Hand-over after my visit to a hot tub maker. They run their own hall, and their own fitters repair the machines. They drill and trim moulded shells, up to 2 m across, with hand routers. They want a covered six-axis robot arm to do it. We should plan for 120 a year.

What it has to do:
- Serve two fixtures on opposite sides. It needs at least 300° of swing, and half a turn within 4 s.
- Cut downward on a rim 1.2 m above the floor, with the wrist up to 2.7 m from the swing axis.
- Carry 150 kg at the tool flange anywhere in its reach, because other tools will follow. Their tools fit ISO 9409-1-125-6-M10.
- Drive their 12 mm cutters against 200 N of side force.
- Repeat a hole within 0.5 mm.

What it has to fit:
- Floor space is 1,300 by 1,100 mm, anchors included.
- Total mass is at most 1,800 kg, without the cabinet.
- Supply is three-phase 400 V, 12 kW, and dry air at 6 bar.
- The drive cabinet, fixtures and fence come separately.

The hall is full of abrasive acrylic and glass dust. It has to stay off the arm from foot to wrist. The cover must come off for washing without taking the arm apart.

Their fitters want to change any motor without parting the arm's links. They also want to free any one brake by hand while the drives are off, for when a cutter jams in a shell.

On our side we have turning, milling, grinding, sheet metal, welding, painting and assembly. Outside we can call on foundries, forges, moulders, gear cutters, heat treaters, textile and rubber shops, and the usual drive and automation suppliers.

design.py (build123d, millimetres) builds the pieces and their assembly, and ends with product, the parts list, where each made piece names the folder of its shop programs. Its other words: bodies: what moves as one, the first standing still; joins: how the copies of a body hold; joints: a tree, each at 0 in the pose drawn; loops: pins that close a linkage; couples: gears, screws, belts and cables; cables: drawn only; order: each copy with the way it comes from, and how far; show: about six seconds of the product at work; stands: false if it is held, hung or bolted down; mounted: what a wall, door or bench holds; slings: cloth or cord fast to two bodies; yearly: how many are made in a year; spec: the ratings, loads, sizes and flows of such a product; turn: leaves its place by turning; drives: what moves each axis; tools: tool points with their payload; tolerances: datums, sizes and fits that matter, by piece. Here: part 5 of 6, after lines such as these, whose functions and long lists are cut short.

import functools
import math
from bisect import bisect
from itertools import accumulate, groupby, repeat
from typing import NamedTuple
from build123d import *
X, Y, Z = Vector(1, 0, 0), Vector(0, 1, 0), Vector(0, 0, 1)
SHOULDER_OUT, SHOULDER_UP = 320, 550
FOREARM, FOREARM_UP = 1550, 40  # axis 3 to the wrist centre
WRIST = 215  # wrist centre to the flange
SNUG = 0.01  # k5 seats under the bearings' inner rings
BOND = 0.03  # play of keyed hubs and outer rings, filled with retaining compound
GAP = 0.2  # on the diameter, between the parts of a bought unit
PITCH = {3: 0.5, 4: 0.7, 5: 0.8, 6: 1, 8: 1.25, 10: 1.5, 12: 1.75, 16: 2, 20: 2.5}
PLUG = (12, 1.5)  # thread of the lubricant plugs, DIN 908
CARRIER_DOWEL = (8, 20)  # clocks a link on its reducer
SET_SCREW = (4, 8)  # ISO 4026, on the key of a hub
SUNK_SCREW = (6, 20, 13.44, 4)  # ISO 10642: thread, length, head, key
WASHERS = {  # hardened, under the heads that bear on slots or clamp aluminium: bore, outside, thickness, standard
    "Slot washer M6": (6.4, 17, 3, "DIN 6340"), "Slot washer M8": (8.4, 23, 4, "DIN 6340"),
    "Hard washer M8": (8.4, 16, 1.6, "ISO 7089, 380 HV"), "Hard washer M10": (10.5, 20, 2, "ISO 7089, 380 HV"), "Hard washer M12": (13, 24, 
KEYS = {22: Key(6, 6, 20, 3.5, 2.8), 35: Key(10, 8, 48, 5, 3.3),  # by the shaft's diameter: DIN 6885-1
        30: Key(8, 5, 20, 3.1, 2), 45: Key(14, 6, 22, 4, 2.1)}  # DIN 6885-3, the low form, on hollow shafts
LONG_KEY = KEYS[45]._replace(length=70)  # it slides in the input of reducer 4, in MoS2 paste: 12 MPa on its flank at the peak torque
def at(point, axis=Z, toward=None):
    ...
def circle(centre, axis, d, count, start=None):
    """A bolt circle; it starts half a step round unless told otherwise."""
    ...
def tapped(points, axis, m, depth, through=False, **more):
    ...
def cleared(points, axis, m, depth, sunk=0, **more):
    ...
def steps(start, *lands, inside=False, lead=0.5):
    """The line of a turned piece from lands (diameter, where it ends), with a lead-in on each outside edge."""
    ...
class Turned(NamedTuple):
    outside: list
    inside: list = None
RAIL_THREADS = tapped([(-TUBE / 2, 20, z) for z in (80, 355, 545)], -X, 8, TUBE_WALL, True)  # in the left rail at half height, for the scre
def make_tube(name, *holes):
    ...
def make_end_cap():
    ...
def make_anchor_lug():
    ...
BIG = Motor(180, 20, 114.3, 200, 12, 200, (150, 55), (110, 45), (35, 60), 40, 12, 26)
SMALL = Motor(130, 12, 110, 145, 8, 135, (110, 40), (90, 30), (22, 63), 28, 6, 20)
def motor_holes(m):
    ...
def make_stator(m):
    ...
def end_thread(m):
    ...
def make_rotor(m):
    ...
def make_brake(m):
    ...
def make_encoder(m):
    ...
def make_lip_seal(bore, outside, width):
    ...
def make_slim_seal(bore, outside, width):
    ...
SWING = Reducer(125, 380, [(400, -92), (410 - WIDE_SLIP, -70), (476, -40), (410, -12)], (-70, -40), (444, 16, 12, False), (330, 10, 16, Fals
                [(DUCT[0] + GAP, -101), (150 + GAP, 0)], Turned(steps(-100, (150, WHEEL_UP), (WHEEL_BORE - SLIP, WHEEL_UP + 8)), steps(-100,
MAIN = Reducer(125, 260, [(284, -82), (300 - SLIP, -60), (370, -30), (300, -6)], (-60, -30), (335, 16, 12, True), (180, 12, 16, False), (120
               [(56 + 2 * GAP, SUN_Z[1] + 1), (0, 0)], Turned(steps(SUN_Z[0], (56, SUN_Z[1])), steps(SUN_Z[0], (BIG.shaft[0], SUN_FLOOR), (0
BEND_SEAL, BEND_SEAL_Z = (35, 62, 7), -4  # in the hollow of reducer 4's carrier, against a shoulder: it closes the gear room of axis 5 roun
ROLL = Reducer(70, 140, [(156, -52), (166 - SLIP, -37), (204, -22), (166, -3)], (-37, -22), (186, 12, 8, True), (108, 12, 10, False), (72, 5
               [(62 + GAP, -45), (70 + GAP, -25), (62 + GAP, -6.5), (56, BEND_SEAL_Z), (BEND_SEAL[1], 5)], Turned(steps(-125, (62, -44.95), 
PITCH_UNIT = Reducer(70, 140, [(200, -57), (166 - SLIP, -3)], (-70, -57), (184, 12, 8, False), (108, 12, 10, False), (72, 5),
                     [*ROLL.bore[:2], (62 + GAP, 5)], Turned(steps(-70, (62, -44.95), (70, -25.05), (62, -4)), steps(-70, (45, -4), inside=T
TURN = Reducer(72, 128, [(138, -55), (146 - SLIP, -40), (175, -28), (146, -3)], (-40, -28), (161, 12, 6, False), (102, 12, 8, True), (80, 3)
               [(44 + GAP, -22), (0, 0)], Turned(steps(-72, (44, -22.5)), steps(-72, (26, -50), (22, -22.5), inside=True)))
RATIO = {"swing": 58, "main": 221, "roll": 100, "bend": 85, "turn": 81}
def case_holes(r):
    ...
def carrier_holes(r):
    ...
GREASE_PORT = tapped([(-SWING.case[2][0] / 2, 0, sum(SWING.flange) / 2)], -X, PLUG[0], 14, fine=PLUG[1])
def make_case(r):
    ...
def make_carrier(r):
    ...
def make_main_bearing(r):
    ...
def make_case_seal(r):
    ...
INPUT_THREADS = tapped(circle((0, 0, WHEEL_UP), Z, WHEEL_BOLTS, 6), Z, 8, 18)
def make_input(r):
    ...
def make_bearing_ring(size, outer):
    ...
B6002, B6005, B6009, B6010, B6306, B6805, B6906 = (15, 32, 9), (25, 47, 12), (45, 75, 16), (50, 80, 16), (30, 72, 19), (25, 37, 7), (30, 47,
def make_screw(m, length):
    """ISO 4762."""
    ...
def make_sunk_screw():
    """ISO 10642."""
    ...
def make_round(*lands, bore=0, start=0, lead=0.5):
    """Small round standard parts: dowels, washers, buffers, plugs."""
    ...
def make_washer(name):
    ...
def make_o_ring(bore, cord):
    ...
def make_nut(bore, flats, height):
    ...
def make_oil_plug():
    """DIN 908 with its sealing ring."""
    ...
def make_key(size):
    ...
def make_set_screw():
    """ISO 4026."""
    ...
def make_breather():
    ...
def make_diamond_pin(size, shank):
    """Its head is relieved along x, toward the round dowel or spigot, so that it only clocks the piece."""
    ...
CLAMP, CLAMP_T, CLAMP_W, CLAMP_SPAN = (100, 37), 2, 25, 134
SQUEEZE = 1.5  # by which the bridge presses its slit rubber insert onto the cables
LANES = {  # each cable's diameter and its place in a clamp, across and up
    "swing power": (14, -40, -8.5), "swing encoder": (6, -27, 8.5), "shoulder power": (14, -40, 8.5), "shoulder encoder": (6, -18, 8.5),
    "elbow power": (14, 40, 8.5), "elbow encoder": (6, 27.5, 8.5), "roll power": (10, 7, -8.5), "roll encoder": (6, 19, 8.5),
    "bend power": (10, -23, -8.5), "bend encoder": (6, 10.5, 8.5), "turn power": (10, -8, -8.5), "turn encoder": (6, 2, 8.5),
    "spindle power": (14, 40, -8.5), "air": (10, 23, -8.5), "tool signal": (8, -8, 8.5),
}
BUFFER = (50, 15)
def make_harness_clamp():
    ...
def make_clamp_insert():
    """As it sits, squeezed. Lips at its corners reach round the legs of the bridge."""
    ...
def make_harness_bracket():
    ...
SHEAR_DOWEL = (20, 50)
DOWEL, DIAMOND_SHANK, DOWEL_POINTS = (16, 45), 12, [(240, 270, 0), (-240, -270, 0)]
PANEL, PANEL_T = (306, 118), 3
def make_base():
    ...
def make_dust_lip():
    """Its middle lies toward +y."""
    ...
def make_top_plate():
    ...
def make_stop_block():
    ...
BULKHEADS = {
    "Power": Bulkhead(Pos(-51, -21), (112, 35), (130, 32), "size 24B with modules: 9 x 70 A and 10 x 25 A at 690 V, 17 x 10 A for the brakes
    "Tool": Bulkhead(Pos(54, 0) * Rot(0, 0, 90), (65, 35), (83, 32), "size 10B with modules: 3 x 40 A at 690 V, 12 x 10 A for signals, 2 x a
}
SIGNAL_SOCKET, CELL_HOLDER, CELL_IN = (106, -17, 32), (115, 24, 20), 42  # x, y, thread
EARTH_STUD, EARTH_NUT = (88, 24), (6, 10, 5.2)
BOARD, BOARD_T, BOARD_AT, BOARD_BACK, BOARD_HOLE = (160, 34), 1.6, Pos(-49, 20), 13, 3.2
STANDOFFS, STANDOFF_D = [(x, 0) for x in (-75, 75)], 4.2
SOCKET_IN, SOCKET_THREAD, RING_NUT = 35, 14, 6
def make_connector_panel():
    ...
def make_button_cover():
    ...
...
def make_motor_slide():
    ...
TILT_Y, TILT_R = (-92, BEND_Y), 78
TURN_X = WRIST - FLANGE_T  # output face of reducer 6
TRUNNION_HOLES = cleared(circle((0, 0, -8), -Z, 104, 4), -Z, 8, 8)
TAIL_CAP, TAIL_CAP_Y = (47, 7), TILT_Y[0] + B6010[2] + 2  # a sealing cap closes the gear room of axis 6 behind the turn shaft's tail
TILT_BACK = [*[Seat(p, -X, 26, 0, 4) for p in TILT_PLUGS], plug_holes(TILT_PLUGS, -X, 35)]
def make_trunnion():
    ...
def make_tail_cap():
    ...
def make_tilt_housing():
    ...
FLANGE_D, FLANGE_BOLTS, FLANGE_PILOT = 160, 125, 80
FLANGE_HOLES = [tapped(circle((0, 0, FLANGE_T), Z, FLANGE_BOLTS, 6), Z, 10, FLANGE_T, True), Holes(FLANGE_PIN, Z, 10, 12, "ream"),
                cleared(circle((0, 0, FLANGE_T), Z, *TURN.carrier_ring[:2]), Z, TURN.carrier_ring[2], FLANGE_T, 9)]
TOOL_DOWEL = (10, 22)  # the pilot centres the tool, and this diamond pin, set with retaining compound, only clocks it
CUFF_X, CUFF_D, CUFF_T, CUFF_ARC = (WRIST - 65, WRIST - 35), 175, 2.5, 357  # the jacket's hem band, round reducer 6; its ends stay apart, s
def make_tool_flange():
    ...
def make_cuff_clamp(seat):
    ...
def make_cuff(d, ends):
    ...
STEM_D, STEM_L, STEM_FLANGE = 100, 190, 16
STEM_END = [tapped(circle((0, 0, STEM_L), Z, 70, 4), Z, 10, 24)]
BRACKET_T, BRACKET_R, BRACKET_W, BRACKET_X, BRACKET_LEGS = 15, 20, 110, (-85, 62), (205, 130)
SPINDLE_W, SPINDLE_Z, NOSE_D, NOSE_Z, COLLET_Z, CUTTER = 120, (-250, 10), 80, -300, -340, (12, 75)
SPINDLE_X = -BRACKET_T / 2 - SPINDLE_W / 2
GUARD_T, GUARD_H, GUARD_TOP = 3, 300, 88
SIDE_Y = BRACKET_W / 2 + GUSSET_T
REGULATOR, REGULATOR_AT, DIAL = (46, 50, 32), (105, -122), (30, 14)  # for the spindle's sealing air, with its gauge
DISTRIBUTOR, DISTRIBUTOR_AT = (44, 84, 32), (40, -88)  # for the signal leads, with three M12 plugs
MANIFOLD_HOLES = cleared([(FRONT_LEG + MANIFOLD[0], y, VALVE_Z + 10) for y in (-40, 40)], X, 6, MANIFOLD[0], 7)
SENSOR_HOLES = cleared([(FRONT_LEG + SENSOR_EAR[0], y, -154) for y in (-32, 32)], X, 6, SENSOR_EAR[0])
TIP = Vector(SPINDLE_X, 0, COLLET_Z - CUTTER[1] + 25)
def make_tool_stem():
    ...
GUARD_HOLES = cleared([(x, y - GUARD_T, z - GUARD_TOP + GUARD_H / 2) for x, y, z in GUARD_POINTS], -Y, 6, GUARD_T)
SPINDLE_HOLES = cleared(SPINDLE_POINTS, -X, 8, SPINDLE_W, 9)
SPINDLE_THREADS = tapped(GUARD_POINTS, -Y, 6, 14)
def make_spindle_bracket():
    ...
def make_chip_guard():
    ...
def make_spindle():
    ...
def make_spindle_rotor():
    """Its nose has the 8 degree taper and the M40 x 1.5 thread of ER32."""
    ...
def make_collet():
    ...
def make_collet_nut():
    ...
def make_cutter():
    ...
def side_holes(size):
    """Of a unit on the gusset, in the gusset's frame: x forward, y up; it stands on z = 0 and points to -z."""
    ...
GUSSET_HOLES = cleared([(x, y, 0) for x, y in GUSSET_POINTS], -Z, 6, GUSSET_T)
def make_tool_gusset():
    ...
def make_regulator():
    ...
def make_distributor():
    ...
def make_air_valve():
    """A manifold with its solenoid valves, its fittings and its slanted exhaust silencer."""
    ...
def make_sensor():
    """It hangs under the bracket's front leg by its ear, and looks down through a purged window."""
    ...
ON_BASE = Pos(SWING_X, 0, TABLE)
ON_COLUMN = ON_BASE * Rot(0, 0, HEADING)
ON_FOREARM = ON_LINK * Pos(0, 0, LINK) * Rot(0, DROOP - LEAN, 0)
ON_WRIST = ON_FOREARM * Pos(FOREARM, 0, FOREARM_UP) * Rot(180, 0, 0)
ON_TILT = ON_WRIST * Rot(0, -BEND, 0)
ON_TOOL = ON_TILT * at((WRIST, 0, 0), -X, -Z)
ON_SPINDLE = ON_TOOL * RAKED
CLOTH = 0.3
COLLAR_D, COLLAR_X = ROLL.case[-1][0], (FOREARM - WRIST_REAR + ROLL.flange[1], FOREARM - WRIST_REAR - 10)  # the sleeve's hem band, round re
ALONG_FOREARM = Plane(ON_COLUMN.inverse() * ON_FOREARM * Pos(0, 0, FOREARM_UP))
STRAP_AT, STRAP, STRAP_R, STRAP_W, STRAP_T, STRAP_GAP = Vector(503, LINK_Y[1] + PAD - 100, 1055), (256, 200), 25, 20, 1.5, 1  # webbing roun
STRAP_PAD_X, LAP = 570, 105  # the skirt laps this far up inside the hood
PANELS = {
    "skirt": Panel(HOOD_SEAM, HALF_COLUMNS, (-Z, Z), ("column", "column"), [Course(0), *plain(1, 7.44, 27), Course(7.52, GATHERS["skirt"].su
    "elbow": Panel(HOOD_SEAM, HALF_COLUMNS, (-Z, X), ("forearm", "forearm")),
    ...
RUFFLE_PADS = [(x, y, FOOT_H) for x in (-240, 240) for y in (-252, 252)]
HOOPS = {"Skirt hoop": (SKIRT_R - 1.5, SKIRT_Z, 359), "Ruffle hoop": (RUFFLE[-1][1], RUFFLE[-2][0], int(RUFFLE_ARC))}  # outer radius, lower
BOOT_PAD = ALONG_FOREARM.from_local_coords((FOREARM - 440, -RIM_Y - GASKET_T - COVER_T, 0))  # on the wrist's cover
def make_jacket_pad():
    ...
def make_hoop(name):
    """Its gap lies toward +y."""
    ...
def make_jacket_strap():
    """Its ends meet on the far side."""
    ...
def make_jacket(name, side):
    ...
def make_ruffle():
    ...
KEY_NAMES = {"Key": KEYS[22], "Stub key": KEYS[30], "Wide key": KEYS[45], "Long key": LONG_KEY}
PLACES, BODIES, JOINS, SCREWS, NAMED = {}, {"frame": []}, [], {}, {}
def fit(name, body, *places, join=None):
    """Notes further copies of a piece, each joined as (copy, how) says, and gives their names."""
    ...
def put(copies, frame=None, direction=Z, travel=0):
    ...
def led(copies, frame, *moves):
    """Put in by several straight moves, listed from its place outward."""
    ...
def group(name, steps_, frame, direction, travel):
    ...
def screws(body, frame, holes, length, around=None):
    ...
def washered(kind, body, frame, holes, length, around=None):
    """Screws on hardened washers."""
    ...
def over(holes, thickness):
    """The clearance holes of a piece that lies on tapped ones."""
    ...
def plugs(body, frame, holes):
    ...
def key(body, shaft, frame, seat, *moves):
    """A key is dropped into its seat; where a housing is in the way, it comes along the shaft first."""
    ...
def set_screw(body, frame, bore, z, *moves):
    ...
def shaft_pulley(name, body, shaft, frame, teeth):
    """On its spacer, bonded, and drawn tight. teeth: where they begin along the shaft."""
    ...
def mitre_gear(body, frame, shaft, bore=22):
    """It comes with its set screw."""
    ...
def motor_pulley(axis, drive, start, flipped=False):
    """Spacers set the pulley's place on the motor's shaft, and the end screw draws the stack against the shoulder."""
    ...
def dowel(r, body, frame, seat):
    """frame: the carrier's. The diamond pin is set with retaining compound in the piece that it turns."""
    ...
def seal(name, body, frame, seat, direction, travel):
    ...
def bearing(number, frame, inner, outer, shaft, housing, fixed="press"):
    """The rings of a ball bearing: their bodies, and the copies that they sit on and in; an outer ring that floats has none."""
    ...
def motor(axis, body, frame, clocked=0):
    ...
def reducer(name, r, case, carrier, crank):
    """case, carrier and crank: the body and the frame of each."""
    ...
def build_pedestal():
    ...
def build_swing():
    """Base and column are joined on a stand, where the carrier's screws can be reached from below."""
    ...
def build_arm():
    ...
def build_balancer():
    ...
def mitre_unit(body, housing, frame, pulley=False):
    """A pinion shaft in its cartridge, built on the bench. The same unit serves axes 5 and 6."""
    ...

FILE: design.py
def build_tilt():
    cross, nose = ON_TILT * at((0, 0, 0), Y, X), ON_TILT * at((0, 0, 0), X, -Y)
    case, carrier = nose * Pos(0, 0, TURN_X), ON_TILT * at((TURN_X, 0, 0), X, -Z)
    order = [put(fit("Tilt housing", "tilt", ON_TILT)),
             put(bearing(6002, cross * Pos(0, 0, TAIL_Y - B6002[2]), "turn shaft", "tilt", "Turn shaft-1", "Tilt housing-1"), cross, -Z, 50),
             put(bearing(6010, cross * Pos(0, 0, TILT_Y[0]), "wrist", "tilt", "Trunnion-1", "Tilt housing-1", "glue"), cross, -Z, 30), *mitre_unit("turn input", "tilt", nose),
             put(reducer("Turn reducer", TURN, ("tilt", case), ("flange", carrier), ("turn input", case)), case, Z, 60), screws("tilt", case, case_holes(TURN), 25),
             *group("flange", [put(fit("Tool flange", "flange", carrier)), dowel(TURN, "flange", carrier, "Tool flange-1")], carrier, Z, 20), screws("flange", carrier, FLANGE_HOLES[2], 30),
             plugs("tilt", ON_TILT, TILT_BACK[-1]), dowel(PITCH_UNIT, "tilt", cross * at((0, 0, BEND_Y), -Z), "Tilt housing-1")]
    return group("tilt", order, ON_WRIST, X, 300)


def build_wrist():
    cross, tilted, back = ON_WRIST * at((0, 0, 0), Y), ON_TILT * at((0, 0, 0), Y, X), ON_WRIST * at((CROSS_X, 0, 0), -X, Y)
    relay, trunnion, face = cross * Pos(CROSS_X, 0, 0), ON_WRIST * at((0, CHEEK_Y, 0), Y), Pos(0, 0, BEND_Y) * Rot(180, 0, 0)
    stop = ON_WRIST * at(STOP_AT, Y)
    order = [put(fit("Wrist housing", "wrist", ON_WRIST)), put(fit("Stop pin", "wrist", stop), stop, -Z, 80), screws("wrist", stop, STOP_PIN_HOLES, 20),
             seal("Stop sleeve", "wrist", stop * Pos(0, 0, STOP_SHANK_L), "Stop pin-1", Z, 40), *build_tilt()]
    gear, lock = mitre_gear("turn shaft", tilted, "Turn shaft-1")
    shaft = [put(fit("Turn shaft", "turn shaft", tilted)), key("turn shaft", "Turn shaft-1", tilted, TURN_KEYS[0]), put(gear, tilted, -Z, 130), lock]
    order += [*group("turn shaft", shaft, tilted, Z, 280), put(fit("Shaft washer", "turn shaft", tilted * at(TURN_THREAD.points[0], -Z)), tilted, -Z, 70), screws("turn shaft", tilted, over(TURN_THREAD, SHAFT_WASHER[2]), 12),
              seal("Tail cap", "tilt", tilted * Pos(0, 0, TAIL_CAP_Y), "Tilt housing-1", -Z, 70), put(fit("Trunnion", "wrist", trunnion), trunnion, -Z, 60), screws("wrist", trunnion, TRUNNION_HOLES, 20),
              put(reducer("Bend reducer", PITCH_UNIT, ("wrist", cross * face), ("tilt", tilted * face), ("bend input", cross * face)), cross, Z, 160),
              screws("wrist", ON_WRIST, over(WRIST_NEAR[6], PITCH_UNIT.flange[1] - PITCH_UNIT.flange[0]), 30), screws("tilt", tilted * face, carrier_holes(PITCH_UNIT), 75)]
    hollow = [put(fit("Hollow shaft", "bend input", cross, join=("Bend reducer input-1", "glue"))), *[key("bend input", "Hollow shaft-1", cross, seat) for seat in HOLLOW_KEYS],
              put(fit("Hollow pulley", "bend input", cross * Pos(0, 0, BELT5_Y - PULLEY[1]), join=("Hollow shaft-1", "glue")), cross, Z, 40),
              set_screw("bend input", cross, 45, BELT5_Y - PULLEY[1] + PULLEY_SCREW), seal("Hollow shaft seal", "bend input", cross * Pos(0, 0, HOLLOW_SEAL_Z), "Hollow shaft-1", Z, 20)]
    order += [*group("hollow shaft", hollow, cross, Z, 140), put(bearing(6805, cross * Pos(0, 0, HOLLOW_Z[1] - B6805[2]), "turn shaft", "bend input", "Turn shaft-1", "Hollow shaft-1"), cross, Z, 50),
              key("turn shaft", "Turn shaft-1", tilted, TURN_KEYS[1], Z * 50), *shaft_pulley("Turn pulley", "turn shaft", "Turn shaft-1", tilted, BELT6_Y)]
    order += mitre_unit("relay", "wrist", relay, pulley=True)
    drive, slide, idler = ON_WRIST * at((MOTOR6_X, FLOOR_Y, 0), Y, -X), ON_WRIST * at((SLIDE_X, FLOOR_Y, 0), Y), ON_WRIST * at(IDLER, Y)
    servo = [put(motor("turn", "wrist", drive)), put(fit("Motor slide", "wrist", slide), slide, Z, 80), screws("wrist", drive, motor_holes(SMALL), 20),
             *motor_pulley("turn", drive, BELT6_Y - FLOOR_Y, flipped=True)]
    guide = [put(fit("Guide tube", "wrist", ON_WRIST * at((PARTITION[1], 0, 0), -X), join=("Wrist housing-1", "glue"))),
             put(fit("Guide sleeve", "wrist", ON_WRIST * at((BEND_X[1] - FOREARM + 5, 0, 0), -X), join=("Guide tube-1", "glue")), back, -Z, 90),
             seal("Guide bush", "wrist", ON_WRIST * at((PARTITION[1] - GUIDE[2], 0, 0), -X), "Guide tube-1", Z, 15)]
    grommet = fit("Guide grommet", "wrist", ON_WRIST * at((PARTITION[1], 0, 0), X), join=("Guide tube-1", "press"))
    belt = lambda name, y: {"put": fit(name, "wrist", ON_WRIST * at((0, y + (TEETH_W - BELT_W) / 2, 0), Y, -X)), "in_place": "threaded"}
    order += [*group("motor 6", servo, drive, Z, 300), *washered("Slot", "wrist", ON_WRIST, over(WRIST_NEAR[8], SLIDE_T), 25),
              put(fit("Idler hub", "wrist", idler) + fit("Idler roller", "idler", idler), idler, Z, 80), screws("wrist", idler, IDLER_HOLE, 45), belt("Bend belt", BELT5_Y), belt("Turn belt", BELT6_Y),
              put(fit("Cover gasket", "wrist", ON_WRIST * at((0, RIM_Y + GASKET_T, 0), -Y)), cross, Z, 20), put(fit("Wrist cover", "wrist", ON_WRIST * at((0, RIM_Y + GASKET_T + COVER_T, 0), -Y)), cross, Z, 20),
              screws("wrist", ON_WRIST, over(WRIST_NEAR[9], GASKET_T + COVER_T), 16),
              *group("guide tube", guide, back, Z, 150), led(grommet, ON_WRIST, X * 25, Y * -130),
              put(fit("Hand hole cover", "wrist", ON_WRIST * at(HAND_AT, -Y)), cross, -Z, 20), screws("wrist", ON_WRIST, over(WRIST_FAR[8], LID_T), 12), plugs("wrist", ON_WRIST, WRIST_FAR[-1])]
    along = lambda x, axis=X: ON_FOREARM * at((x, 0, FOREARM_UP), axis, -Y)
    front, rear = along(BEND_X[1], -X), along(BEND_X[0])
    bend = [put(fit("Bend tube", "bend shaft", rear * Pos(0, 0, STUB_SEATS["rear_stub"] + STUB_COLLAR))),
            put(fit("Rear stub", "bend shaft", rear, join=("Bend tube-1", "weld")), rear, -Z, 30), put(fit("Front stub", "bend shaft", front, join=("Bend tube-1", "weld")), front, -Z, 30),
            seal("Stub seal", "bend shaft", front, "Front stub-1", -Z, 10), seal("Seal ring", "bend shaft", back * Pos(0, 0, MITRE_BACK + B6306[2]), "Front stub-1", -Z, 70),
            put(bearing(6306, back * Pos(0, 0, MITRE_BACK), "bend shaft", "wrist", "Front stub-1", None), front, -Z, 60),
            put(fit("Shim", "wrist", back * Pos(0, 0, MITRE_BACK - SHIM[2])), front, -Z, 40), key("bend shaft", "Front stub-1", front, STUB_KEYS["front_stub"])]
    gear, lock = mitre_gear("bend shaft", back, "Front stub-1", 30)
    bend += [put(gear, front, -Z, 40), lock]
    unit, ends = along(FOREARM - WRIST_REAR), (along(ROLL_X[0]), along(ROLL_X[1], -X))
    roll = [put(fit("Roll tube", "roll shaft", ends[0] * Pos(0, 0, STUB_SEATS["roll_stub"] + STUB_COLLAR))),
            *[put(fit(name, "roll shaft", end, join=("Roll tube-1", "weld")), end, -Z, 30) for name, end in zip(("Roll stub", "Drive stub"), ends)], key("roll shaft", "Drive stub-1", ends[1], STUB_KEYS["drive_stub"])]
    sealed = [put(reducer("Roll reducer", ROLL, ("forearm", unit), ("wrist", unit), ("roll shaft", unit))),
              seal("Bend shaft seal", "wrist", unit * at((0, 0, BEND_SEAL_Z + BEND_SEAL[2]), -Z), "Roll reducer carrier-1", -Z, 15)]
    order += [*group("bend shaft", bend, back, Z, 1300), put(fit("Shim", "wrist", back * Pos(0, 0, MITRE_BACK + B6306[2])), back, Z, 1200), dowel(ROLL, "wrist", unit, "Wrist housing-1"),
              *group("reducer 4", sealed, back, Z, 1200), screws("wrist", unit, carrier_holes(ROLL), 80), *group("roll shaft", roll, back, Z, 1100)]
    bell = cleared(circle((0, 0, FOREARM_L - BELL[1]), -Z, ROLL.case_ring[0], 12), -Z, 8, BELL[1])
    return [*group("wrist", order, ON_FOREARM, X, 1150), *washered("Hard", "forearm", ON_FOREARM * at(FRONT, X, Z), bell, 60, Vector()), *build_rear_drives(along)]

def build_rear_drives(along):
    """Pulleys, belts and motors of axes 4 and 5, in the arm housing."""
    long, rear, lap = along(ROLL_X[0]), along(BEND_X[0]), BEND_X[0] + STUB_SEATS["rear_stub"]
    order = [put(bearing(6009, along(WEB[0]), "roll shaft", "forearm", "Roll stub-1", "Arm housing-1"), long, -Z, 120), key("roll shaft", "Roll stub-1", long, STUB_KEYS["roll_stub"], Z * -100),
             put(fit("Hollow pulley", "roll shaft", along(WEB[0], -X), join=("Roll stub-1", "glue")), long, -Z, 120), set_screw("roll shaft", along(WEB[0], -X), 45, PULLEY_SCREW, Z * 100),
             key("bend shaft", "Rear stub-1", rear, STUB_KEYS["rear_stub"], Z * -70),
             put(fit("Bend pulley", "bend shaft", along(lap, -X), join=("Rear stub-1", "glue")), long, -Z, 90), set_screw("bend shaft", along(lap, -X), 30, PULLEY_SCREW, Z * 100),
             put(fit("Plate dowel", "forearm", ON_FOREARM * at(PLATE_PINS[0] - X * PLATE_DOWEL[1] / 2 - X, X), join=("Arm housing-1", "press"))
                 + fit("Carrier dowel", "forearm", ON_FOREARM * at(PLATE_PINS[1] + X * CARRIER_DOWEL[1] / 2, -X, PLATE_PINS[1] - PLATE_PINS[0]), join=("Arm housing-1", "glue")), long, -Z, 30)]
    teeth = WEB[0] - PULLEY[2], lap - PULLEY[2]
    order += [{"put": fit("Short belt", "forearm", ON_FOREARM * at((x + (TEETH_W - BELT_W) / 2, 0, FOREARM_UP), X, up)), "in_place": "threaded"} for x, up in zip(teeth, (-Z, Z))]
    order += [put(bearing(6906, rear, "bend shaft", "forearm", "Rear stub-1", None, "glue"), rear, -Z, 70), put(fit("Wave washer", "forearm", rear * Pos(0, 0, -WAVE_SPRING[2])), rear, -Z, 70),
              put(fit("Motor plate", "forearm", ON_FOREARM), long, -Z, 60), *washered("Hard", "forearm", ON_FOREARM, over(HOUSING_REAR[1], PLATE_T), 35),
              seal("Plate bush", "forearm", along(REAR.X - PLATE_T, -X), "Motor plate-1", Z, 30)]
    for axis, point, x, side, slots in zip(("roll", "bend"), REAR_MOTORS, teeth, (-1, 1), REAR_SLIDE_POINTS):
        drive, strip = ON_FOREARM * at(point, X, -Y), ON_FOREARM * at(REAR + Vector(-PLATE_T / 2, 0, side * PLATE[1] / 2), Z * side, Y)
        servo = [put(motor(axis, "forearm", drive)), put(fit("Rear slide", "forearm", ON_FOREARM * at(point, X, Y * side)), drive, Z, 80), screws("forearm", drive, motor_holes(SMALL), 25),
                 *motor_pulley(axis, drive, x - PULLEY[1] - point.X)]
        order += [put(fit("Foam strip", "forearm", strip, join=("Motor plate-1", "glue")), strip, Z, 10), *group(f"{axis} motor", servo, drive, -Z, 90), *washered("Slot", "forearm", ON_FOREARM, over(tapped(slots, -X, 8, 0), PLATE_T), 35)]
    lid = ON_FOREARM * at(BELT_COVER_AT, -Y)
    return order + [put(fit("Belt cover", "forearm", lid), lid, Z, 20), screws("forearm", ON_FOREARM, over(HOUSING_FAR[1], LID_T), 12)]


def build_tool():
    stem, bracket, guard = ON_TILT * at((WRIST, 0, 0), X, -Z), ON_TOOL * Rot(90, 0, 0), ON_SPINDLE * Pos(0, 0, GUARD_TOP - GUARD_H / 2)
    near = ON_SPINDLE * at((0, SIDE_Y, 0), -Y)
    order = [put(fit("Flange dowel", "flange", stem * Pos(FLANGE_BOLTS / 2, 0, -TOOL_DOWEL[1] / 2), join=("Tool flange-1", "glue")), stem, Z, 20),
             put(fit("Tool stem", "flange", stem), stem, Z, 30), *washered("Hard", "flange", stem, cleared(circle((0, 0, STEM_FLANGE), Z, FLANGE_BOLTS, 6), Z, 10, STEM_FLANGE), 35),
             put(fit("Spindle bracket", "flange", bracket), stem, Z, 30), screws("flange", stem, over(STEM_END[0], BRACKET_T), 35),
             put(fit("Tool gusset", "flange", near), near, -Z, 20), screws("flange", near, GUSSET_HOLES, 20),
             put(fit("Spindle housing", "flange", ON_SPINDLE) + fit("Spindle rotor", "spindle", ON_SPINDLE * Pos(SPINDLE_X, 0, 0)), ON_SPINDLE, -X, 30), screws("flange", ON_SPINDLE, SPINDLE_HOLES, 120),
             put(fit("Chip guard", "flange", guard), guard, -Y, 20), screws("flange", guard, GUARD_HOLES, 12),
             *[put(fit(name, "spindle", ON_SPINDLE * Pos(SPINDLE_X, 0, 0)), ON_SPINDLE, -Z, 45) for name in ("Collet", "Collet nut")],
             put(fit("Cutter", "spindle", ON_SPINDLE * Pos(TIP), join=("Collet-1", "clamp")), ON_SPINDLE, -Z, 40)]
    for name, holes in (("Distance sensor", SENSOR_HOLES), ("Air valve", MANIFOLD_HOLES)):
        order += [put(fit(name, "flange", ON_SPINDLE), ON_SPINDLE, X, 70), screws("flange", ON_SPINDLE, holes, 25)]
    for name, size, place in (("Air regulator", REGULATOR, REGULATOR_AT), ("Signal distributor", DISTRIBUTOR, DISTRIBUTOR_AT)):
        order += [put(fit(name, "flange", near * Pos(*place)), near, -Z, 20), screws("flange", near * Pos(*place), side_holes(size), 30)]
    return order


def build_jacket():
    """Each section opens along its inner seam, which hook-and-loop tape closes. The hook half of each pad is stuck to the arm and the loop half sewn in; band clamps hold collar and cuff."""
    wrapped = lambda copies: [{"put": [copy], "in_place": "tied"} for copy in copies]
    stuck = lambda body, on, *places: fit("Jacket pad", body, *places, join=(on, "glue"))
    sewn = lambda copies, others: JOINS.extend([copy, other, "sew"] for copy in copies for other in others)
    on_foot = stuck("frame", "Base-1", *[ON_BASE * Pos(p) for p in RUFFLE_PADS])
    on_motor = stuck("column", NAMED["shoulder motor"][0].replace("stator", "encoder"), ON_COLUMN * at((SHOULDER_OUT, SKIRT_PAD_Y, SHOULDER_UP), -Y))
    on_link = stuck("link", "Link arm-1", ON_COLUMN * at((STRAP_PAD_X, LINK_Y[1], STRAP_AT.Z), Y, Z))
    on_cover = stuck("wrist", "Wrist cover-1", ON_COLUMN * at(BOOT_PAD, -Y, ALONG_FOREARM.x_dir))
    strap = fit("Protective jacket strap", "link", ON_COLUMN * Pos(STRAP_AT))
    order, bands = [put(on_foot, ON_BASE, Z, 20), put(on_motor, ON_COLUMN, -Y, 20), put(on_link, ON_COLUMN, Y, 20), put(on_cover, ON_COLUMN, -Y, 20), *wrapped(strap)], {}
    for band, body, seat, place in (("collar", "forearm", "Roll reducer case-1", ON_FOREARM * at((COLLAR_X[0], 0, FOREARM_UP), X)), ("cuff", "tilt", "Turn reducer case-1", ON_TILT * at((CUFF_X[0], 0, 0), X))):
        bands[band] = fit(f"Protective jacket {band}", body, place, join=(seat, "clamp"))
        order += [*wrapped(bands[band]), {"put": fit(f"{band.title()} clamp", body, place * Pos(0, 0, 1.5), join=(bands[band][0], "clamp")), "in_place": "opened"}]
    hoops = [fit(name, body, frame * Pos(0, 0, HOOPS[name][1])) for name, body, frame in (("Ruffle hoop", "frame", ON_BASE), ("Skirt hoop", "column", ON_COLUMN * Rot(0, 0, -70)))]
    frill = fit("Protective jacket ruffle", "frame", ON_BASE)
    skirt, hood_, sleeve, boot, wrist = panels = [[fit(f"Protective jacket {name} {side}", body, ON_COLUMN * panel.frame)[0] for side, body in zip(("near", "far"), panel.follows)] for name, panel in PANELS.items()]
    JOINS.extend([*pair, "sew"] for pair in (*panels, *zip(hood_, sleeve), *zip(boot, wrist)))
    for copies, others in ((frill, on_foot + hoops[0]), (skirt[1:], hoops[1] + on_motor), (skirt + hood_ + on_link, strap), (sleeve, bands["collar"]), (boot[1:], on_cover), (wrist, bands["cuff"])):
        sewn(copies, others)
    return order + wrapped(sum(panels + hoops, frill)) + [put(fit("Hose holder", "forearm", ON_FOREARM * Pos(POST_X, 0, POST_TOP + CLOTH)), ON_FOREARM, Z, 30)]


ORDER = [*build_pedestal(), *build_swing(), *build_arm(), *build_balancer(), *build_wrist(), *build_jacket(), *build_tool()]

ORANGE, OLIVE, BLACK, GREY = "#e8a020 paint", "#2e2b20 paint", "#242426 paint", "#a89fa0 fabric"
MADE = {  # material, finish: pieces
    ("mild steel S235", OLIVE): ["Floor rail", "Leg", "Side rail", "Tapped rail", "Cross rail", "End cap", "Anchor lug", "Top plate"],
    ("ductile iron", ORANGE): ["Base", "Column", "Link arm", "Arm housing"],
    ("aluminium A356", ORANGE): ["Forearm", "Wrist housing", "Tilt housing"],
    ("steel C45", "blackened steel"): ["Pivot block", "Cartridge", "Trunnion", "Hose post"],
    ("case-hardening steel 16MnCr5", "steel"): ["Swing wheel", "Swing pinion"],
    ("alloy steel 42CrMo4", "blackened steel"): ["Balancer pin", "Pinion shaft", "Hollow shaft", "Turn shaft", "Tool flange", "Pin cap", "Stop pin"],
    ("mild steel S235", "steel"): ["Cable duct", "Guide tube", "Roll tube", "Roll stub", "Drive stub", "Bend tube", "Rear stub", "Front stub"],
    ("mild steel S235", "zinc steel"): ["Motor slide", "Harness bracket"],
    ("structural steel S355", "blackened steel"): ["Stop block"],
    ("galvanised steel DX51D", "zinc steel"): ["Connector panel", "Harness clamp"],
    ("aluminium 6061-T6", "aluminium"): ["Motor pulley", "Turn pulley", "Bend pulley", "Hollow pulley", "Motor plate", "Rear slide", "Button cover", "Dust lip"],
    ("aluminium 5052-H32", ORANGE): ["Wrist cover", "Belt cover", "Hand hole cover"],
    ("aluminium 5052-H32", "#b4b6ba paint"): ["Chip guard"],
    ("aluminium 6061-T6", BLACK): ["Tool stem", "Tool gusset"],
    ("mild steel S235", BLACK): ["Spindle bracket"],
    ("rubber NBR", "black rubber"): ["Cover gasket"],
    ("FR4", "green board"): ["Brake board"],
    ("fabric", GREY): [name for name in PLACES if name.startswith("Protective jacket") or name in HOOPS],
}
MATERIALS = {name: material for (material, _), names in MADE.items() for name in names}


def placed(name, piece):
    return [place * piece for place in PLACES[name]]


if __name__ == "__main__":
    assembly = Compound(children=[
        *placed("Protective jacket cuff", make_cuff(CUFF_D, CUFF_X)),  # Protective jacket cuff
        *placed("Protective jacket collar", make_cuff(COLLAR_D, COLLAR_X)),  # Protective jacket collar
        *placed("Protective jacket strap", make_jacket_strap()),  # Protective jacket strap
        *placed("Protective jacket ruffle", make_ruffle()),  # Protective jacket ruffle
        *placed("Ruffle hoop", make_hoop("Ruffle hoop")),  # Ruffle hoop
        *placed("Skirt hoop", make_hoop("Skirt hoop")),  # Skirt hoop
        *placed("Protective jacket skirt near", make_jacket("skirt", 1)),  # Protective jacket skirt near
        *placed("Protective jacket skirt far", make_jacket("skirt", -1)),  # Protective jacket skirt far
        *placed("Protective jacket boot near", make_jacket("boot", 1)),  # Protective jacket boot near
        *placed("Protective jacket boot far", make_jacket("boot", -1)),  # Protective jacket boot far
        *placed("Protective jacket elbow near", make_jacket("elbow", 1)),  # Protective jacket elbow near
        *placed("Protective jacket elbow far", make_jacket("elbow", -1)),  # Protective jacket elbow far
        *placed("Protective jacket forearm near", make_jacket("forearm", 1)),  # Protective jacket forearm near
        *placed("Protective jacket forearm far", make_jacket("forearm", -1)),  # Protective jacket forearm far
        *placed("Protective jacket wrist near", make_jacket("wrist", 1)),  # Protective jacket wrist near
        *placed("Protective jacket wrist far", make_jacket("wrist", -1)),  # Protective jacket wrist far
        *placed("Floor rail", make_tube("floor_rail")),  # Floor rail
        *placed("Leg", make_tube("leg")),  # Leg
        *placed("Side rail", make_tube("side_rail")),  # Side rail
        *placed("Tapped rail", make_tube("side_rail", RAIL_THREADS)),  # Tapped rail
        *placed("Cross rail", make_tube("cross_rail")),  # Cross rail
        *placed("End cap", make_end_cap()),  # End cap
        *placed("Anchor lug", make_anchor_lug()),  # Anchor lug
        *placed("Top plate", make_top_plate()),  # Top plate
        *placed("Column", make_column()),  # Column
        *placed("Cable duct", make_cable_duct()),  # Cable duct
        *placed("Duct seal", make_o_ring(*DUCT_SEAL)),  # Duct seal
        *placed("Arm motor stator", make_stator(BIG)),  # Arm motor stator
        *placed("Arm motor brake", make_brake(BIG)),  # Arm motor brake
        *placed("Arm motor encoder", make_encoder(BIG)),  # Arm motor encoder
        *placed("Arm motor seal", make_lip_seal(BIG.journal, BIG.journal + GAP + 17, 7)),  # Arm motor seal
        *placed("Arm motor rotor", make_rotor(BIG)),  # Arm motor rotor
        *placed("Swing pinion", make_swing_pinion()),  # Swing pinion
        *placed("Base", make_base()),  # Base
        *placed("Swing reducer case", make_case(SWING)),  # Swing reducer case
        *placed("Swing reducer carrier", make_carrier(SWING)),  # Swing reducer carrier
        *placed("Swing reducer input", make_input(SWING)),  # Swing reducer input
        *placed("Swing reducer bearing", make_main_bearing(SWING)),  # Swing reducer bearing
        *placed("Swing reducer seal", make_case_seal(SWING)),  # Swing reducer seal
        *placed("Swing wheel", make_swing_wheel()),  # Swing wheel
        *placed("Stop block", make_stop_block()),  # Stop block
        *placed("Dust lip", make_dust_lip()),  # Dust lip
        *placed("Buffer", make_round((10, 0), BUFFER, start=-12)),  # Buffer
        *placed("Oil plug", make_oil_plug()),  # Oil plug
        *placed("Connector panel", make_connector_panel()),  # Connector panel
        *placed("Standoff", make_round((STANDOFF_D, PANEL_T + BOARD_BACK), bore=3, lead=0)),  # Standoff
        *placed("Power socket", make_bulkhead("Power")),  # Power socket
        *placed("Signal socket", make_socket(SIGNAL_SOCKET[2])),  # Signal socket
        *placed("Signal socket nut", make_ring_nut(SIGNAL_SOCKET[2])),  # Signal socket nut
        *placed("Tool socket", make_bulkhead("Tool")),  # Tool socket
        *placed("Cell holder", make_cell_holder()),  # Cell holder
        *placed("Cell holder nut", make_ring_nut(CELL_HOLDER[2])),  # Cell holder nut
        *placed("Earth nut", make_nut(*EARTH_NUT)),  # Earth nut
        *placed("Brake board", make_brake_board()),  # Brake board
        *placed("Brake button", make_button()),  # Brake button
        *placed("Base dowel", make_round(DOWEL, lead=1.6)),  # Base dowel
        *placed("Link arm", make_link_arm()),  # Link arm
        *placed("Main reducer case", make_case(MAIN)),  # Main reducer case
        *placed("Main reducer carrier", make_carrier(MAIN)),  # Main reducer carrier
        *placed("Main reducer input", make_input(MAIN)),  # Main reducer input
        *placed("Main reducer bearing", make_main_bearing(MAIN)),  # Main reducer bearing
        *placed("Main reducer seal", make_case_seal(MAIN)),  # Main reducer seal
        *placed("Harness clamp", make_harness_clamp()),  # Harness clamp
        *placed("Arm housing", make_arm_housing()),  # Arm housing
        *placed("Forearm", make_forearm()),  # Forearm
        *placed("Hose post", make_hose_post()),  # Hose post
        *placed("Pivot dowel", make_round(SHEAR_DOWEL, lead=2)),  # Pivot dowel
        *placed("Pivot block", make_pivot_block()),  # Pivot block
        *placed("Balancer pin", make_balancer_pin()),  # Balancer pin
        *placed("Balancer barrel", make_barrel()),  # Balancer barrel
        *placed("Balancer rod", make_piston_rod()),  # Balancer rod
        *placed("Balancer eye ring", make_eye_ring()),  # Balancer eye ring
        *placed("Pin cap", make_pin_cap()),  # Pin cap
        *placed("Valve block", make_valve_block()),  # Valve block
        *placed("Accumulator", make_accumulator()),  # Accumulator
        *placed("Wrist housing", make_wrist_housing()),  # Wrist housing
        *placed("Tilt housing", make_tilt_housing()),  # Tilt housing
        *placed("Bearing 6002 inner ring", make_bearing_ring(B6002, False)),  # Bearing 6002 inner ring
        *placed("Bearing 6002 outer ring", make_bearing_ring(B6002, True)),  # Bearing 6002 outer ring
        *placed("Bearing 6010 inner ring", make_bearing_ring(B6010, False)),  # Bearing 6010 inner ring
        *placed("Bearing 6010 outer ring", make_bearing_ring(B6010, True)),  # Bearing 6010 outer ring
        *placed("Cartridge", make_cartridge()),  # Cartridge
        *placed("Pinion shaft", make_pinion_shaft()),  # Pinion shaft
        *placed("Bearing 6005 inner ring", make_bearing_ring(B6005, False)),  # Bearing 6005 inner ring
        *placed("Bearing 6005 outer ring", make_bearing_ring(B6005, True)),  # Bearing 6005 outer ring
        *placed("Key", make_key(KEYS[22])),  # Key
        *placed("Mitre gear", make_mitre_gear(22)),  # Mitre gear
        *placed("Turn reducer case", make_case(TURN)),  # Turn reducer case
        *placed("Turn reducer carrier", make_carrier(TURN)),  # Turn reducer carrier
        *placed("Turn reducer input", make_input(TURN)),  # Turn reducer input
        *placed("Turn reducer bearing", make_main_bearing(TURN)),  # Turn reducer bearing
        *placed("Turn reducer seal", make_case_seal(TURN)),  # Turn reducer seal
        *placed("Tool flange", make_tool_flange()),  # Tool flange
        *placed("Turn shaft", make_turn_shaft()),  # Turn shaft
        *placed("Shaft washer", make_round(SHAFT_WASHER[1:], bore=SHAFT_WASHER[0], lead=0)),  # Shaft washer
        *placed("Trunnion", make_trunnion()),  # Trunnion
        *placed("Bend reducer case", make_case(PITCH_UNIT)),  # Bend reducer case
        *placed("Bend reducer carrier", make_carrier(PITCH_UNIT)),  # Bend reducer carrier
        *placed("Bend reducer input", make_input(PITCH_UNIT)),  # Bend reducer input
        *placed("Bend reducer bearing", make_main_bearing(PITCH_UNIT)),  # Bend reducer bearing
        *placed("Bend reducer seal", make_case_seal(PITCH_UNIT)),  # Bend reducer seal
        *placed("Hollow shaft", make_hollow_shaft()),  # Hollow shaft
        *placed("Hollow pulley", make_pulley("hollow_pulley")),  # Hollow pulley
        *placed("Bearing 6805 inner ring", make_bearing_ring(B6805, False)),  # Bearing 6805 inner ring
        *placed("Bearing 6805 outer ring", make_bearing_ring(B6805, True)),  # Bearing 6805 outer ring
        *placed("Turn pulley", make_pulley("turn_pulley")),  # Turn pulley
        *placed("Motor pulley", make_pulley("motor_pulley")),  # Motor pulley
        *placed("Wrist motor stator", make_stator(SMALL)),  # Wrist motor stator
        *placed("Wrist motor brake", make_brake(SMALL)),  # Wrist motor brake
        *placed("Wrist motor encoder", make_encoder(SMALL)),  # Wrist motor encoder
        *placed("Wrist motor seal", make_lip_seal(SMALL.journal, SMALL.journal + GAP + 17, 7)),  # Wrist motor seal
        *placed("Wrist motor rotor", make_rotor(SMALL)),  # Wrist motor rotor
        *placed("Motor slide", make_motor_slide()),  # Motor slide
        *placed("Idler hub", make_turned(IDLER_HUB, IDLER_HOLE)),  # Idler hub
        *placed("Idler roller", make_idler_roller()),  # Idler roller
        *placed("Bend belt", make_belt(-CROSS_X, IDLER_AT)),  # Bend belt
        *placed("Turn belt", make_belt(-MOTOR6_X)),  # Turn belt
        *placed("Cover gasket", make_cover_gasket()),  # Cover gasket
        *placed("Wrist cover", make_wrist_cover()),  # Wrist cover
        *placed("Guide tube", make_guide_tube()),  # Guide tube
        *placed("Bend tube", make_bend_tube()),  # Bend tube
        *placed("Rear stub", make_stub("rear_stub")),  # Rear stub
        *placed("Front stub", make_stub("front_stub")),  # Front stub
        *placed("Bearing 6306 inner ring", make_bearing_ring(B6306, False)),  # Bearing 6306 inner ring
        *placed("Bearing 6306 outer ring", make_bearing_ring(B6306, True)),  # Bearing 6306 outer ring
        *placed("Front mitre gear", make_mitre_gear(30)),  # Front mitre gear
        *placed("Roll tube", make_roll_tube()),  # Roll tube
        *placed("Roll stub", make_stub("roll_stub")),  # Roll stub
        *placed("Drive stub", make_stub("drive_stub")),  # Drive stub
        *placed("Shim", make_round(SHIM[1:], bore=SHIM[0], lead=0)),  # Shim
        *placed("Roll reducer case", make_case(ROLL)),  # Roll reducer case
        *placed("Roll reducer carrier", make_carrier(ROLL)),  # Roll reducer carrier
        *placed("Roll reducer input", make_input(ROLL)),  # Roll reducer input
        *placed("Roll reducer bearing", make_main_bearing(ROLL)),  # Roll reducer bearing
        *placed("Roll reducer seal", make_case_seal(ROLL)),  # Roll reducer seal
        *placed("Bearing 6009 inner ring", make_bearing_ring(B6009, False)),  # Bearing 6009 inner ring
        *placed("Bearing 6009 outer ring", make_bearing_ring(B6009, True)),  # Bearing 6009 outer ring
        *placed("Bend pulley", make_pulley("bend_pulley")),  # Bend pulley
        *placed("Plate dowel", make_round(PLATE_DOWEL, lead=0.8)),  # Plate dowel
        *placed("Short belt", make_belt(MOTOR_SPAN)),  # Short belt
        *placed("Bearing 6906 inner ring", make_bearing_ring(B6906, False)),  # Bearing 6906 inner ring
        *placed("Bearing 6906 outer ring", make_bearing_ring(B6906, True)),  # Bearing 6906 outer ring
        *placed("Motor plate", make_motor_plate()),  # Motor plate
        *placed("Flange dowel", make_diamond_pin(TOOL_DOWEL, TOOL_DOWEL[0] - BOND)),  # Flange dowel
        *placed("Tool stem", make_tool_stem()),  # Tool stem
        *placed("Spindle bracket", make_spindle_bracket()),  # Spindle bracket
        *placed("Spindle housing", make_spindle()),  # Spindle housing
        *placed("Spindle rotor", make_spindle_rotor()),  # Spindle rotor
        *placed("Chip guard", make_chip_guard()),  # Chip guard
        *placed("Collet", make_collet()),  # Collet
        *placed("Collet nut", make_collet_nut()),  # Collet nut
        *placed("Cutter", make_cutter()),  # Cutter
        *placed("Air valve", make_air_valve()),  # Air valve
        *placed("Air regulator", make_regulator()),  # Air regulator
        *placed("Signal distributor", make_distributor()),  # Signal distributor
        *placed("Tool gusset", make_tool_gusset()),  # Tool gusset
        *placed("Distance sensor", make_sensor()),  # Distance sensor
        *placed("Jacket pad", make_jacket_pad()),  # Jacket pad
        *placed("Hose holder", make_hose_holder()),  # Hose holder
        *placed("Stub key", make_key(KEYS[30])),  # Stub key
        *placed("Wide key", make_key(KEYS[45])),  # Wide key
        *placed("Long key", make_key(LONG_KEY)),  # Long key
        *placed("Set screw", make_set_screw()),  # Set screw
        *placed("End washer", make_end_washer()),  # End washer
        *placed("End screw", make_sunk_screw()),  # End screw
        *placed("Slot washer M6", make_washer("Slot washer M6")),  # Slot washer M6
        *placed("Slot washer M8", make_washer("Slot washer M8")),  # Slot washer M8
        *placed("Hard washer M8", make_washer("Hard washer M8")),  # Hard washer M8
        *placed("Hard washer M10", make_washer("Hard washer M10")),  # Hard washer M10
        *placed("Hard washer M12", make_washer("Hard washer M12")),  # Hard washer M12
        *placed("Pinion washer", make_round(PINION_WASHER[1:], bore=PINION_WASHER[0], lead=0)),  # Pinion washer
        *placed("Wave washer", make_round(WAVE_SPRING[1:], bore=WAVE_SPRING[0], lead=0)),  # Wave washer
        *placed("Spacer 2", make_spacer(THIN_SPACER)),  # Spacer 2
        *placed("Spacer 11", make_spacer(11)),  # Spacer 11
        *placed("Spacer 24", make_spacer(24)),  # Spacer 24
        *placed("Spacer 35", make_spacer(35)),  # Spacer 35
        *placed("Spacer 40", make_spacer(40)),  # Spacer 40
        *placed("Carrier dowel", make_diamond_pin(CARRIER_DOWEL, CARRIER_DOWEL[0] - BOND)),  # Carrier dowel
        *placed("Stop dowel", make_round(SHEAR_DOWEL, lead=2)),  # Stop dowel
        *placed("Stop pin", make_stop_pin()),  # Stop pin
        *placed("Stop sleeve", make_round(STOP_SLEEVE[1:], bore=STOP_SLEEVE[0], lead=0)),  # Stop sleeve
        *placed("Diamond pin", make_diamond_pin(DOWEL, DIAMOND_SHANK + 2 * SNUG)),  # Diamond pin
        *placed("Breather", make_breather()),  # Breather
        *placed("Cartridge seal", make_lip_seal(*CARTRIDGE_SEAL)),  # Cartridge seal
        *placed("Hollow shaft seal", make_slim_seal(*HOLLOW_SEAL)),  # Hollow shaft seal
        *placed("Stub seal", make_slim_seal(*STUB_SEAL)),  # Stub seal
        *placed("Bend shaft seal", make_lip_seal(*BEND_SEAL)),  # Bend shaft seal
        *placed("Seal ring", make_turned(Turned(steps(0, SEAL_RING[1:]), steps(0, SEAL_RING[::2], inside=True, lead=0.1)))),  # Seal ring
        *placed("Tail cap", make_tail_cap()),  # Tail cap
        *placed("Guide sleeve", make_round(GUIDE_SLEEVE[1:], bore=GUIDE_SLEEVE[0], lead=0)),  # Guide sleeve
        *placed("Plate bush", make_plate_bush()),  # Plate bush
        *placed("Duct bush", make_bush(*DUCT_BUSH)),  # Duct bush
        *placed("Guide bush", make_bush(*GUIDE_BUSH)),  # Guide bush
        *placed("Guide grommet", make_guide_grommet()),  # Guide grommet
        *placed("Clamp insert", make_clamp_insert()),  # Clamp insert
        *placed("Harness bracket", make_harness_bracket()),  # Harness bracket

        *placed("Cable coupling", make_coupling()),  # Cable coupling
        *placed("Button cover", make_button_cover()),  # Button cover
        *placed("Rear slide", make_rear_slide()),  # Rear slide
        *placed("Foam strip", make_foam_strip()),  # Foam strip
        *placed("Belt cover", make_belt_cover()),  # Belt cover
        *placed("Hand hole cover", make_hand_hole_cover()),  # Hand hole cover
        *placed("Cuff clamp", make_cuff_clamp(CUFF_D)),  # Cuff clamp
        *placed("Collar clamp", make_cuff_clamp(COLLAR_D)),  # Collar clamp
        *placed("Screw M3x8", make_screw(3, 8)),  # Screw M3x8
        *placed("Screw M4x8", make_screw(4, 8)),  # Screw M4x8
        *placed("Screw M4x16", make_screw(4, 16)),  # Screw M4x16
        *placed("Screw M5x12", make_screw(5, 12)),  # Screw M5x12
        *placed("Screw M5x16", make_screw(5, 16)),  # Screw M5x16
        *placed("Screw M5x35", make_screw(5, 35)),  # Screw M5x35
        *placed("Screw M4x30", make_screw(4, 30)),  # Screw M4x30
        *placed("Screw M6x12", make_screw(6, 12)),  # Screw M6x12
        *placed("Screw M6x16", make_screw(6, 16)),  # Screw M6x16
        *placed("Screw M6x20", make_screw(6, 20)),  # Screw M6x20
        *placed("Screw M6x25", make_screw(6, 25)),  # Screw M6x25
        *placed("Screw M8x12", make_screw(8, 12)),  # Screw M8x12
        *placed("Screw M8x20", make_screw(8, 20)),  # Screw M8x20
        *placed("Screw M8x25", make_screw(8, 25)),  # Screw M8x25
        *placed("Screw M8x30", make_screw(8, 30)),  # Screw M8x30
        *placed("Screw M8x35", make_screw(8, 35)),  # Screw M8x35
        *placed("Screw M8x45", make_screw(8, 45)),  # Screw M8x45
        *placed("Screw M8x60", make_screw(8, 60)),  # Screw M8x60
        *placed("Screw M8x120", make_screw(8, 120)),  # Screw M8x120
        *placed("Screw M10x35", make_screw(10, 35)),  # Screw M10x35
        *placed("Screw M10x45", make_screw(10, 45)),  # Screw M10x45
        *placed("Screw M10x75", make_screw(10, 75)),  # Screw M10x75
        *placed("Screw M10x80", make_screw(10, 80)),  # Screw M10x80
        *placed("Screw M12x25", make_screw(12, 25)),  # Screw M12x25
        *placed("Screw M12x40", make_screw(12, 40)),  # Screw M12x40
        *placed("Screw M12x50", make_screw(12, 50)),  # Screw M12x50
        *placed("Screw M12x55", make_screw(12, 55)),  # Screw M12x55
        *placed("Screw M12x60", make_screw(12, 60)),  # Screw M12x60
        *placed("Screw M12x130", make_screw(12, 130)),  # Screw M12x130
        *placed("Screw M12x170", make_screw(12, 170)),  # Screw M12x170
        *placed("Screw M16x45", make_screw(16, 45)),  # Screw M16x45
        *placed("Screw M16x120", make_screw(16, 120)),  # Screw M16x120
        *placed("Screw M16x140", make_screw(16, 140)),  # Screw M16x140
        *placed("Screw M20x50", make_screw(20, 50)),  # Screw M20x50
    ])


def thread(male, d, start, end, pitch=None):
    return {"male": male, "d": d, "pitch": pitch or PITCH[d], "from": tuple(start), "to": tuple(end)}


def threads(*features):
    return [thread(False, f.d, p, Vector(p) - f.axis * f.depth, f.pitch) for f in features if f.kind == "tap" for p in f.points]


def bought(name, material, finish, grams=None, *tapped_):
    return {"bought": name, "material": material, "finish": finish, **({"grams": grams} if grams else {}), **({"threads": list(tapped_)} if tapped_ else {})}


PIECES = {name: {"folder": name.lower().replace(" ", "_"), "material": material, "finish": finish} for (material, finish), names in MADE.items() for name in names}
PIECES["Forearm"]["threads"] = threads(FOREARM_TOP[1])
PIECES["Hose post"]["threads"] = [thread(True, 12, (0, 0, -3), (0, 0, POST.outside[0][1])), *threads(POST_THREAD)]
PIECES |= {name: {"bought": size} for name, size in SCREWS.items()}
for size, unit, masses in (("Arm", "AC servo motor 400 V 7.5 kW at 3000 rpm, 32 Nm standing, 80 Nm peak, 88 V per 1000 rpm, 4000 rpm at most, with 24 V brake and absolute encoder", (18500, 6500, 4000, 900, 20)),
                           ("Wrist", "AC servo motor 400 V 2.5 kW at 3000 rpm, 11 Nm standing, 28 Nm peak, 88 V per 1000 rpm, 4000 rpm at most, with 24 V brake and absolute encoder", (6500, 2200, 1800, 450, 12))):
    for part, material, finish, grams in zip(("stator", "rotor", "brake", "encoder", "seal"), ("steel", "steel", "steel", "aluminium", "rubber FKM"), (BLACK, "steel", BLACK, "#a02018 paint", "black rubber"), masses):
        PIECES[f"{size} motor {part}"] = bought(unit, material, finish, grams, *threads(end_thread(BIG if size == "Arm" else SMALL)) * (part == "rotor"))
for size, r, ratio, torque, masses in (("Swing", SWING, RATIO["swing"], 4900, (31000, 66000, 7000, 1500, 80)), ("Main", MAIN, RATIO["main"], 5500, (19000, 41000, 1700, 1000, 55)), ("Roll", ROLL, RATIO["roll"], 1000, (4000, 5600, 1300, 200, 30)),
                                       ("Bend", PITCH_UNIT, RATIO["bend"], 1000, (3900, 5600, 700, 200, 30)), ("Turn", TURN, RATIO["turn"], 550, (2400, 5400, 400, 180, 25))):
    holes = {"case": [case_holes(r)] + [GREASE_PORT] * (r is SWING), "carrier": [carrier_holes(r)], "input": [INPUT_THREADS] * (r is SWING)}
    for part, grams in zip(("case", "carrier", "input", "bearing", "seal"), masses):
        PIECES[f"{size} reducer {part}"] = bought(f"cycloidal reducer {ratio}:1 {torque} Nm with angular contact main bearings{', sealed at both ends' if r is SWING else ' for 11000 Nm of tilt and 40 kN' if r is MAIN else ', sealed and greased'}", *(("rubber FKM", "black rubber") if part == "seal" else ("steel", "steel")), grams, *threads(*holes.get(part, [])))
for number, sizes in ((6002, None), (6005, None), (6805, None), (6009, B6009), (6010, B6010), (6306, B6306), (6906, B6906)):
    for side in ("inner", "outer"):
        PIECES[f"Bearing {number} {side} ring"] = bought(f"sealed ball bearing {number}-2RS " + "x".join(map(str, sizes)), "steel", "steel") if sizes else {"bought": f"BEARING {number}"}
PIECES |= {f"{name} socket": bought(f"keyed heavy-duty bulkhead socket {b.use}", "aluminium", "#8c8f92 paint") for name, b in BULKHEADS.items()}
PIECES |= {f"{name} belt": bought(f"toothed belt HTD {length}-8M, {BELT_W} wide", "rubber", "black rubber") for name, length in BELTS.items()}
PIECES |= {name: bought("parallel key DIN 6885 %dx%dx%d" % k[:3], "steel", "steel") for name, k in KEY_NAMES.items()}
PIECES |= {name: bought("hardened washer %gx%gx%g, %s" % size, "steel", "blackened steel") for name, size in WASHERS.items()}
PIECES |= {name: bought(f"keyed arbor spacer DIN 2084, bore 22, {name.split()[1]} long", "steel", "steel") for name in PLACES if name.startswith("Spacer")}
PIECES |= {name: bought("radial shaft seal %dx%dx%d FKM" % size, "rubber FKM", "black rubber") for name, size in (("Cartridge seal", CARTRIDGE_SEAL), ("Hollow shaft seal", HOLLOW_SEAL), ("Stub seal", STUB_SEAL), ("Bend shaft seal", BEND_SEAL))}
CYLINDER_NAME, SPINDLE_NAME = "hydraulic balancer cylinder 63/28 x 300, 210 bar, cap end vented, with maintenance-free spherical plain bearing eyes GE 50", "air-cooled spindle motor 400 V 4.5 kW 24000 rpm with ER32 collet"
IDLER_NAME = f"flanged toothed idler HTD 8M, {FEW} teeth, on an eccentric hub, with sealed ball bearings"
PIECES |= {
    "Base dowel": {"bought": "ISO2338 %dx%d" % DOWEL}, "Plate dowel": {"bought": "ISO2338 %dx%d" % PLATE_DOWEL}, "Flange dowel": bought("diamond locating pin, head %d g6, %d long, shank f7" % TOOL_DOWEL, "steel", "steel"),
    "Pivot dowel": {"bought": "ISO2338 %dx%d" % SHEAR_DOWEL}, "Duct seal": {"bought": "ORING %dx%d" % DUCT_SEAL}, "Earth nut": {"bought": "ISO4032 M6"},
    "Shim": bought("shim DIN 988 %dx%dx%d" % SHIM, "steel", "steel"), "Idler hub": bought(IDLER_NAME, "steel", "blackened steel"), "Idler roller": bought(IDLER_NAME, "steel", "steel"),
    "Cell holder": bought("panel holder M20 with screw cap, diode, fuse and AA lithium cell 3.6 V 2.6 Ah", "PA6", "black plastic", 45, thread(True, CELL_HOLDER[2], (0, 0, 0), (0, 0, -SOCKET_THREAD), 1.5)),
    "Cell holder nut": bought("lock nut M20x1.5", "brass", "nickel", None, thread(False, CELL_HOLDER[2], (0, 0, 0), (0, 0, RING_NUT), 1.5)),
    "Standoff": {"bought": f"STANDOFF M3x{PANEL_T + BOARD_BACK}"},
    "Signal socket": bought("keyed round panel socket M32 with 37 contacts for the encoders, 60 V 3 A", "aluminium", "nickel", None, thread(True, SIGNAL_SOCKET[2], (0, 0, 0), (0, 0, -SOCKET_THREAD), 1.5)),
    "Signal socket nut": bought("lock nut M32x1.5", "brass", "nickel", None, thread(False, SIGNAL_SOCKET[2], (0, 0, 0), (0, 0, RING_NUT), 1.5)),
    "Cable coupling": bought("keyed plug coupling, 4 x 25 A at 690 V and 8 x 3 A screened", "aluminium", "#8c8f92 paint", 160),
    "Set screw": {"bought": "ISO4026 M%dx%d" % SET_SCREW}, "Carrier dowel": bought("diamond locating pin, head %d g6, %d long, shank f7" % CARRIER_DOWEL, "steel", "steel"), "Stop dowel": {"bought": "ISO2338 %dx%d" % SHEAR_DOWEL},
    "Diamond pin": bought(f"diamond locating pin DIN 6321, head {DOWEL[0]}, shank {DIAMOND_SHANK} n6", "steel", "steel"), "Stop sleeve": bought("polyurethane buffer sleeve %dx%dx%d" % STOP_SLEEVE, "TPU", "black rubber"),
    "End washer": bought("hardened countersunk shaft end washer M6, 32 x 4", "steel", "blackened steel"), "End screw": {"bought": "ISO10642 M%dx%d" % SUNK_SCREW[:2]}, "Pinion washer": bought("washer ISO 7094 M12", "steel", "zinc steel"),
    "Seal ring": bought("hardened and ground inner ring IR %dx%dx%d, 60 HRC" % SEAL_RING, "steel", "steel"), "Tail cap": bought("sealing end cap %dx%d FKM" % TAIL_CAP, "rubber FKM", "black rubber"),
    "Guide sleeve": bought("hard-coated wear sleeve for a shaft seal, shaft 20, 11 wide, 80 HRC", "stainless steel 304", "steel"), "Plate bush": bought("flanged dry plain bearing 20x23, 6 long", "acetal (POM)", "black plastic"),
    "Wave washer": bought("wave washer for bearing preload, 47 outside, 3 high when free", "spring steel", "steel"),
    "Breather": bought("breather valve M12x1.5, 0.2 bar", "brass", "brass", None, thread(True, PLUG[0], (0, 0, 0), (0, 0, -12), PLUG[1])),
    "Duct bush": bought("cable bush for a tube of 80 bore", "PA6", "black plastic"), "Guide bush": bought("cable bush for a tube of 18 bore", "PA6", "black plastic"),
    "Guide grommet": bought("slit sealing grommet for a tube of 18 bore and cables of 10 and 6, 19 across when free", "rubber NBR", "black rubber"),
    "Clamp insert": bought(f"slit rubber insert for {len(LANES)} cables, {CLAMP[0]} x {CLAMP[1] + SQUEEZE} when free", "rubber NBR", "black rubber"), "Foam strip": bought("self-adhesive foam sealing strip 12 x 7", "foam", "black rubber"),
    "Cuff clamp": bought("worm-drive hose clip DIN 3017 170-190", "stainless steel 304", "steel") | {"flexible": True}, "Collar clamp": bought("worm-drive hose clip DIN 3017 160-180", "stainless steel 304", "steel") | {"flexible": True},
    "Shaft washer": bought("washer ISO 7093 M6", "steel", "zinc steel"),
    "Oil plug": bought("screw plug DIN 908 M12x1.5 with sealing ring", "steel", "zinc steel", None, thread(True, PLUG[0], (0, 0, 0), (0, 0, -12), PLUG[1])),
    "Buffer": bought("polyurethane stop buffer 50x15 with M10 stud", "TPU", "black rubber", None, thread(True, 10, (0, 0, 0), (0, 0, -12))),
    "Brake button": bought("push button 24 V 3 A, normally open, for boards", "PA6", "black plastic", 3),
    **{name: bought(f"hardened mitre gear module 2.5, 25 teeth, bore {bore}", "steel", "steel", None, *threads(set_screw_hole(bore, MITRE_HUB, MITRE_SCREW))) for name, bore in (("Mitre gear", 22), ("Front mitre gear", 30))},
    "Balancer barrel": bought(CYLINDER_NAME, "steel", BLACK), "Balancer rod": bought(CYLINDER_NAME, "steel", "chrome"), "Balancer eye ring": bought(CYLINDER_NAME, "steel", "chrome"),
    "Valve block": bought("safety block for two accumulators, with cock, filling valve, relief valve and gauge, 210 bar", "steel", "zinc steel", None, *[thread(False, 27, p, p - Z * 22, 2) for p in BOTTLES]),
    "Accumulator": bought("bladder accumulator 2.8 l, 210 bar", "steel", BLACK, None, thread(True, 27, (0, 0, 0), (0, 0, -16), 2)),
    "Hose holder": bought("dress pack hose holder 62 with M12 stud", "PA6", "#55585a plastic", None, thread(True, 12, (0, 0, 0), (0, 0, -18))),
    "Spindle housing": bought(SPINDLE_NAME, "aluminium", BLACK, 13000, *threads(SPINDLE_THREADS)), "Spindle rotor": bought(SPINDLE_NAME, "steel", "steel", 3900, thread(True, 40, (0, 0, COLLET_Z + 8), (0, 0, COLLET_Z + 26), 1.5)),
    "Collet": bought("spring collet ER32 for 12 mm, slit clamp sleeve", "spring steel", "steel"),
    "Collet nut": bought("collet nut ER32", "steel", "blackened steel", None, thread(False, 40, (0, 0, COLLET_Z + 23), (0, 0, COLLET_Z + 6), 1.5)),
    "Jacket pad": bought("self-adhesive hook-and-loop pad 70 x 36", "fabric", GREY),
    "Cutter": bought("carbide router bit 12 x 75", "steel", "steel"),
    "Air regulator": bought("miniature pressure regulator G1/8 with gauge, 0.5 to 8 bar", "aluminium", "aluminium", 160), "Signal distributor": bought("passive distributor box 24 V 4 A with three M12 plugs", "PA6", "black plastic", 150),
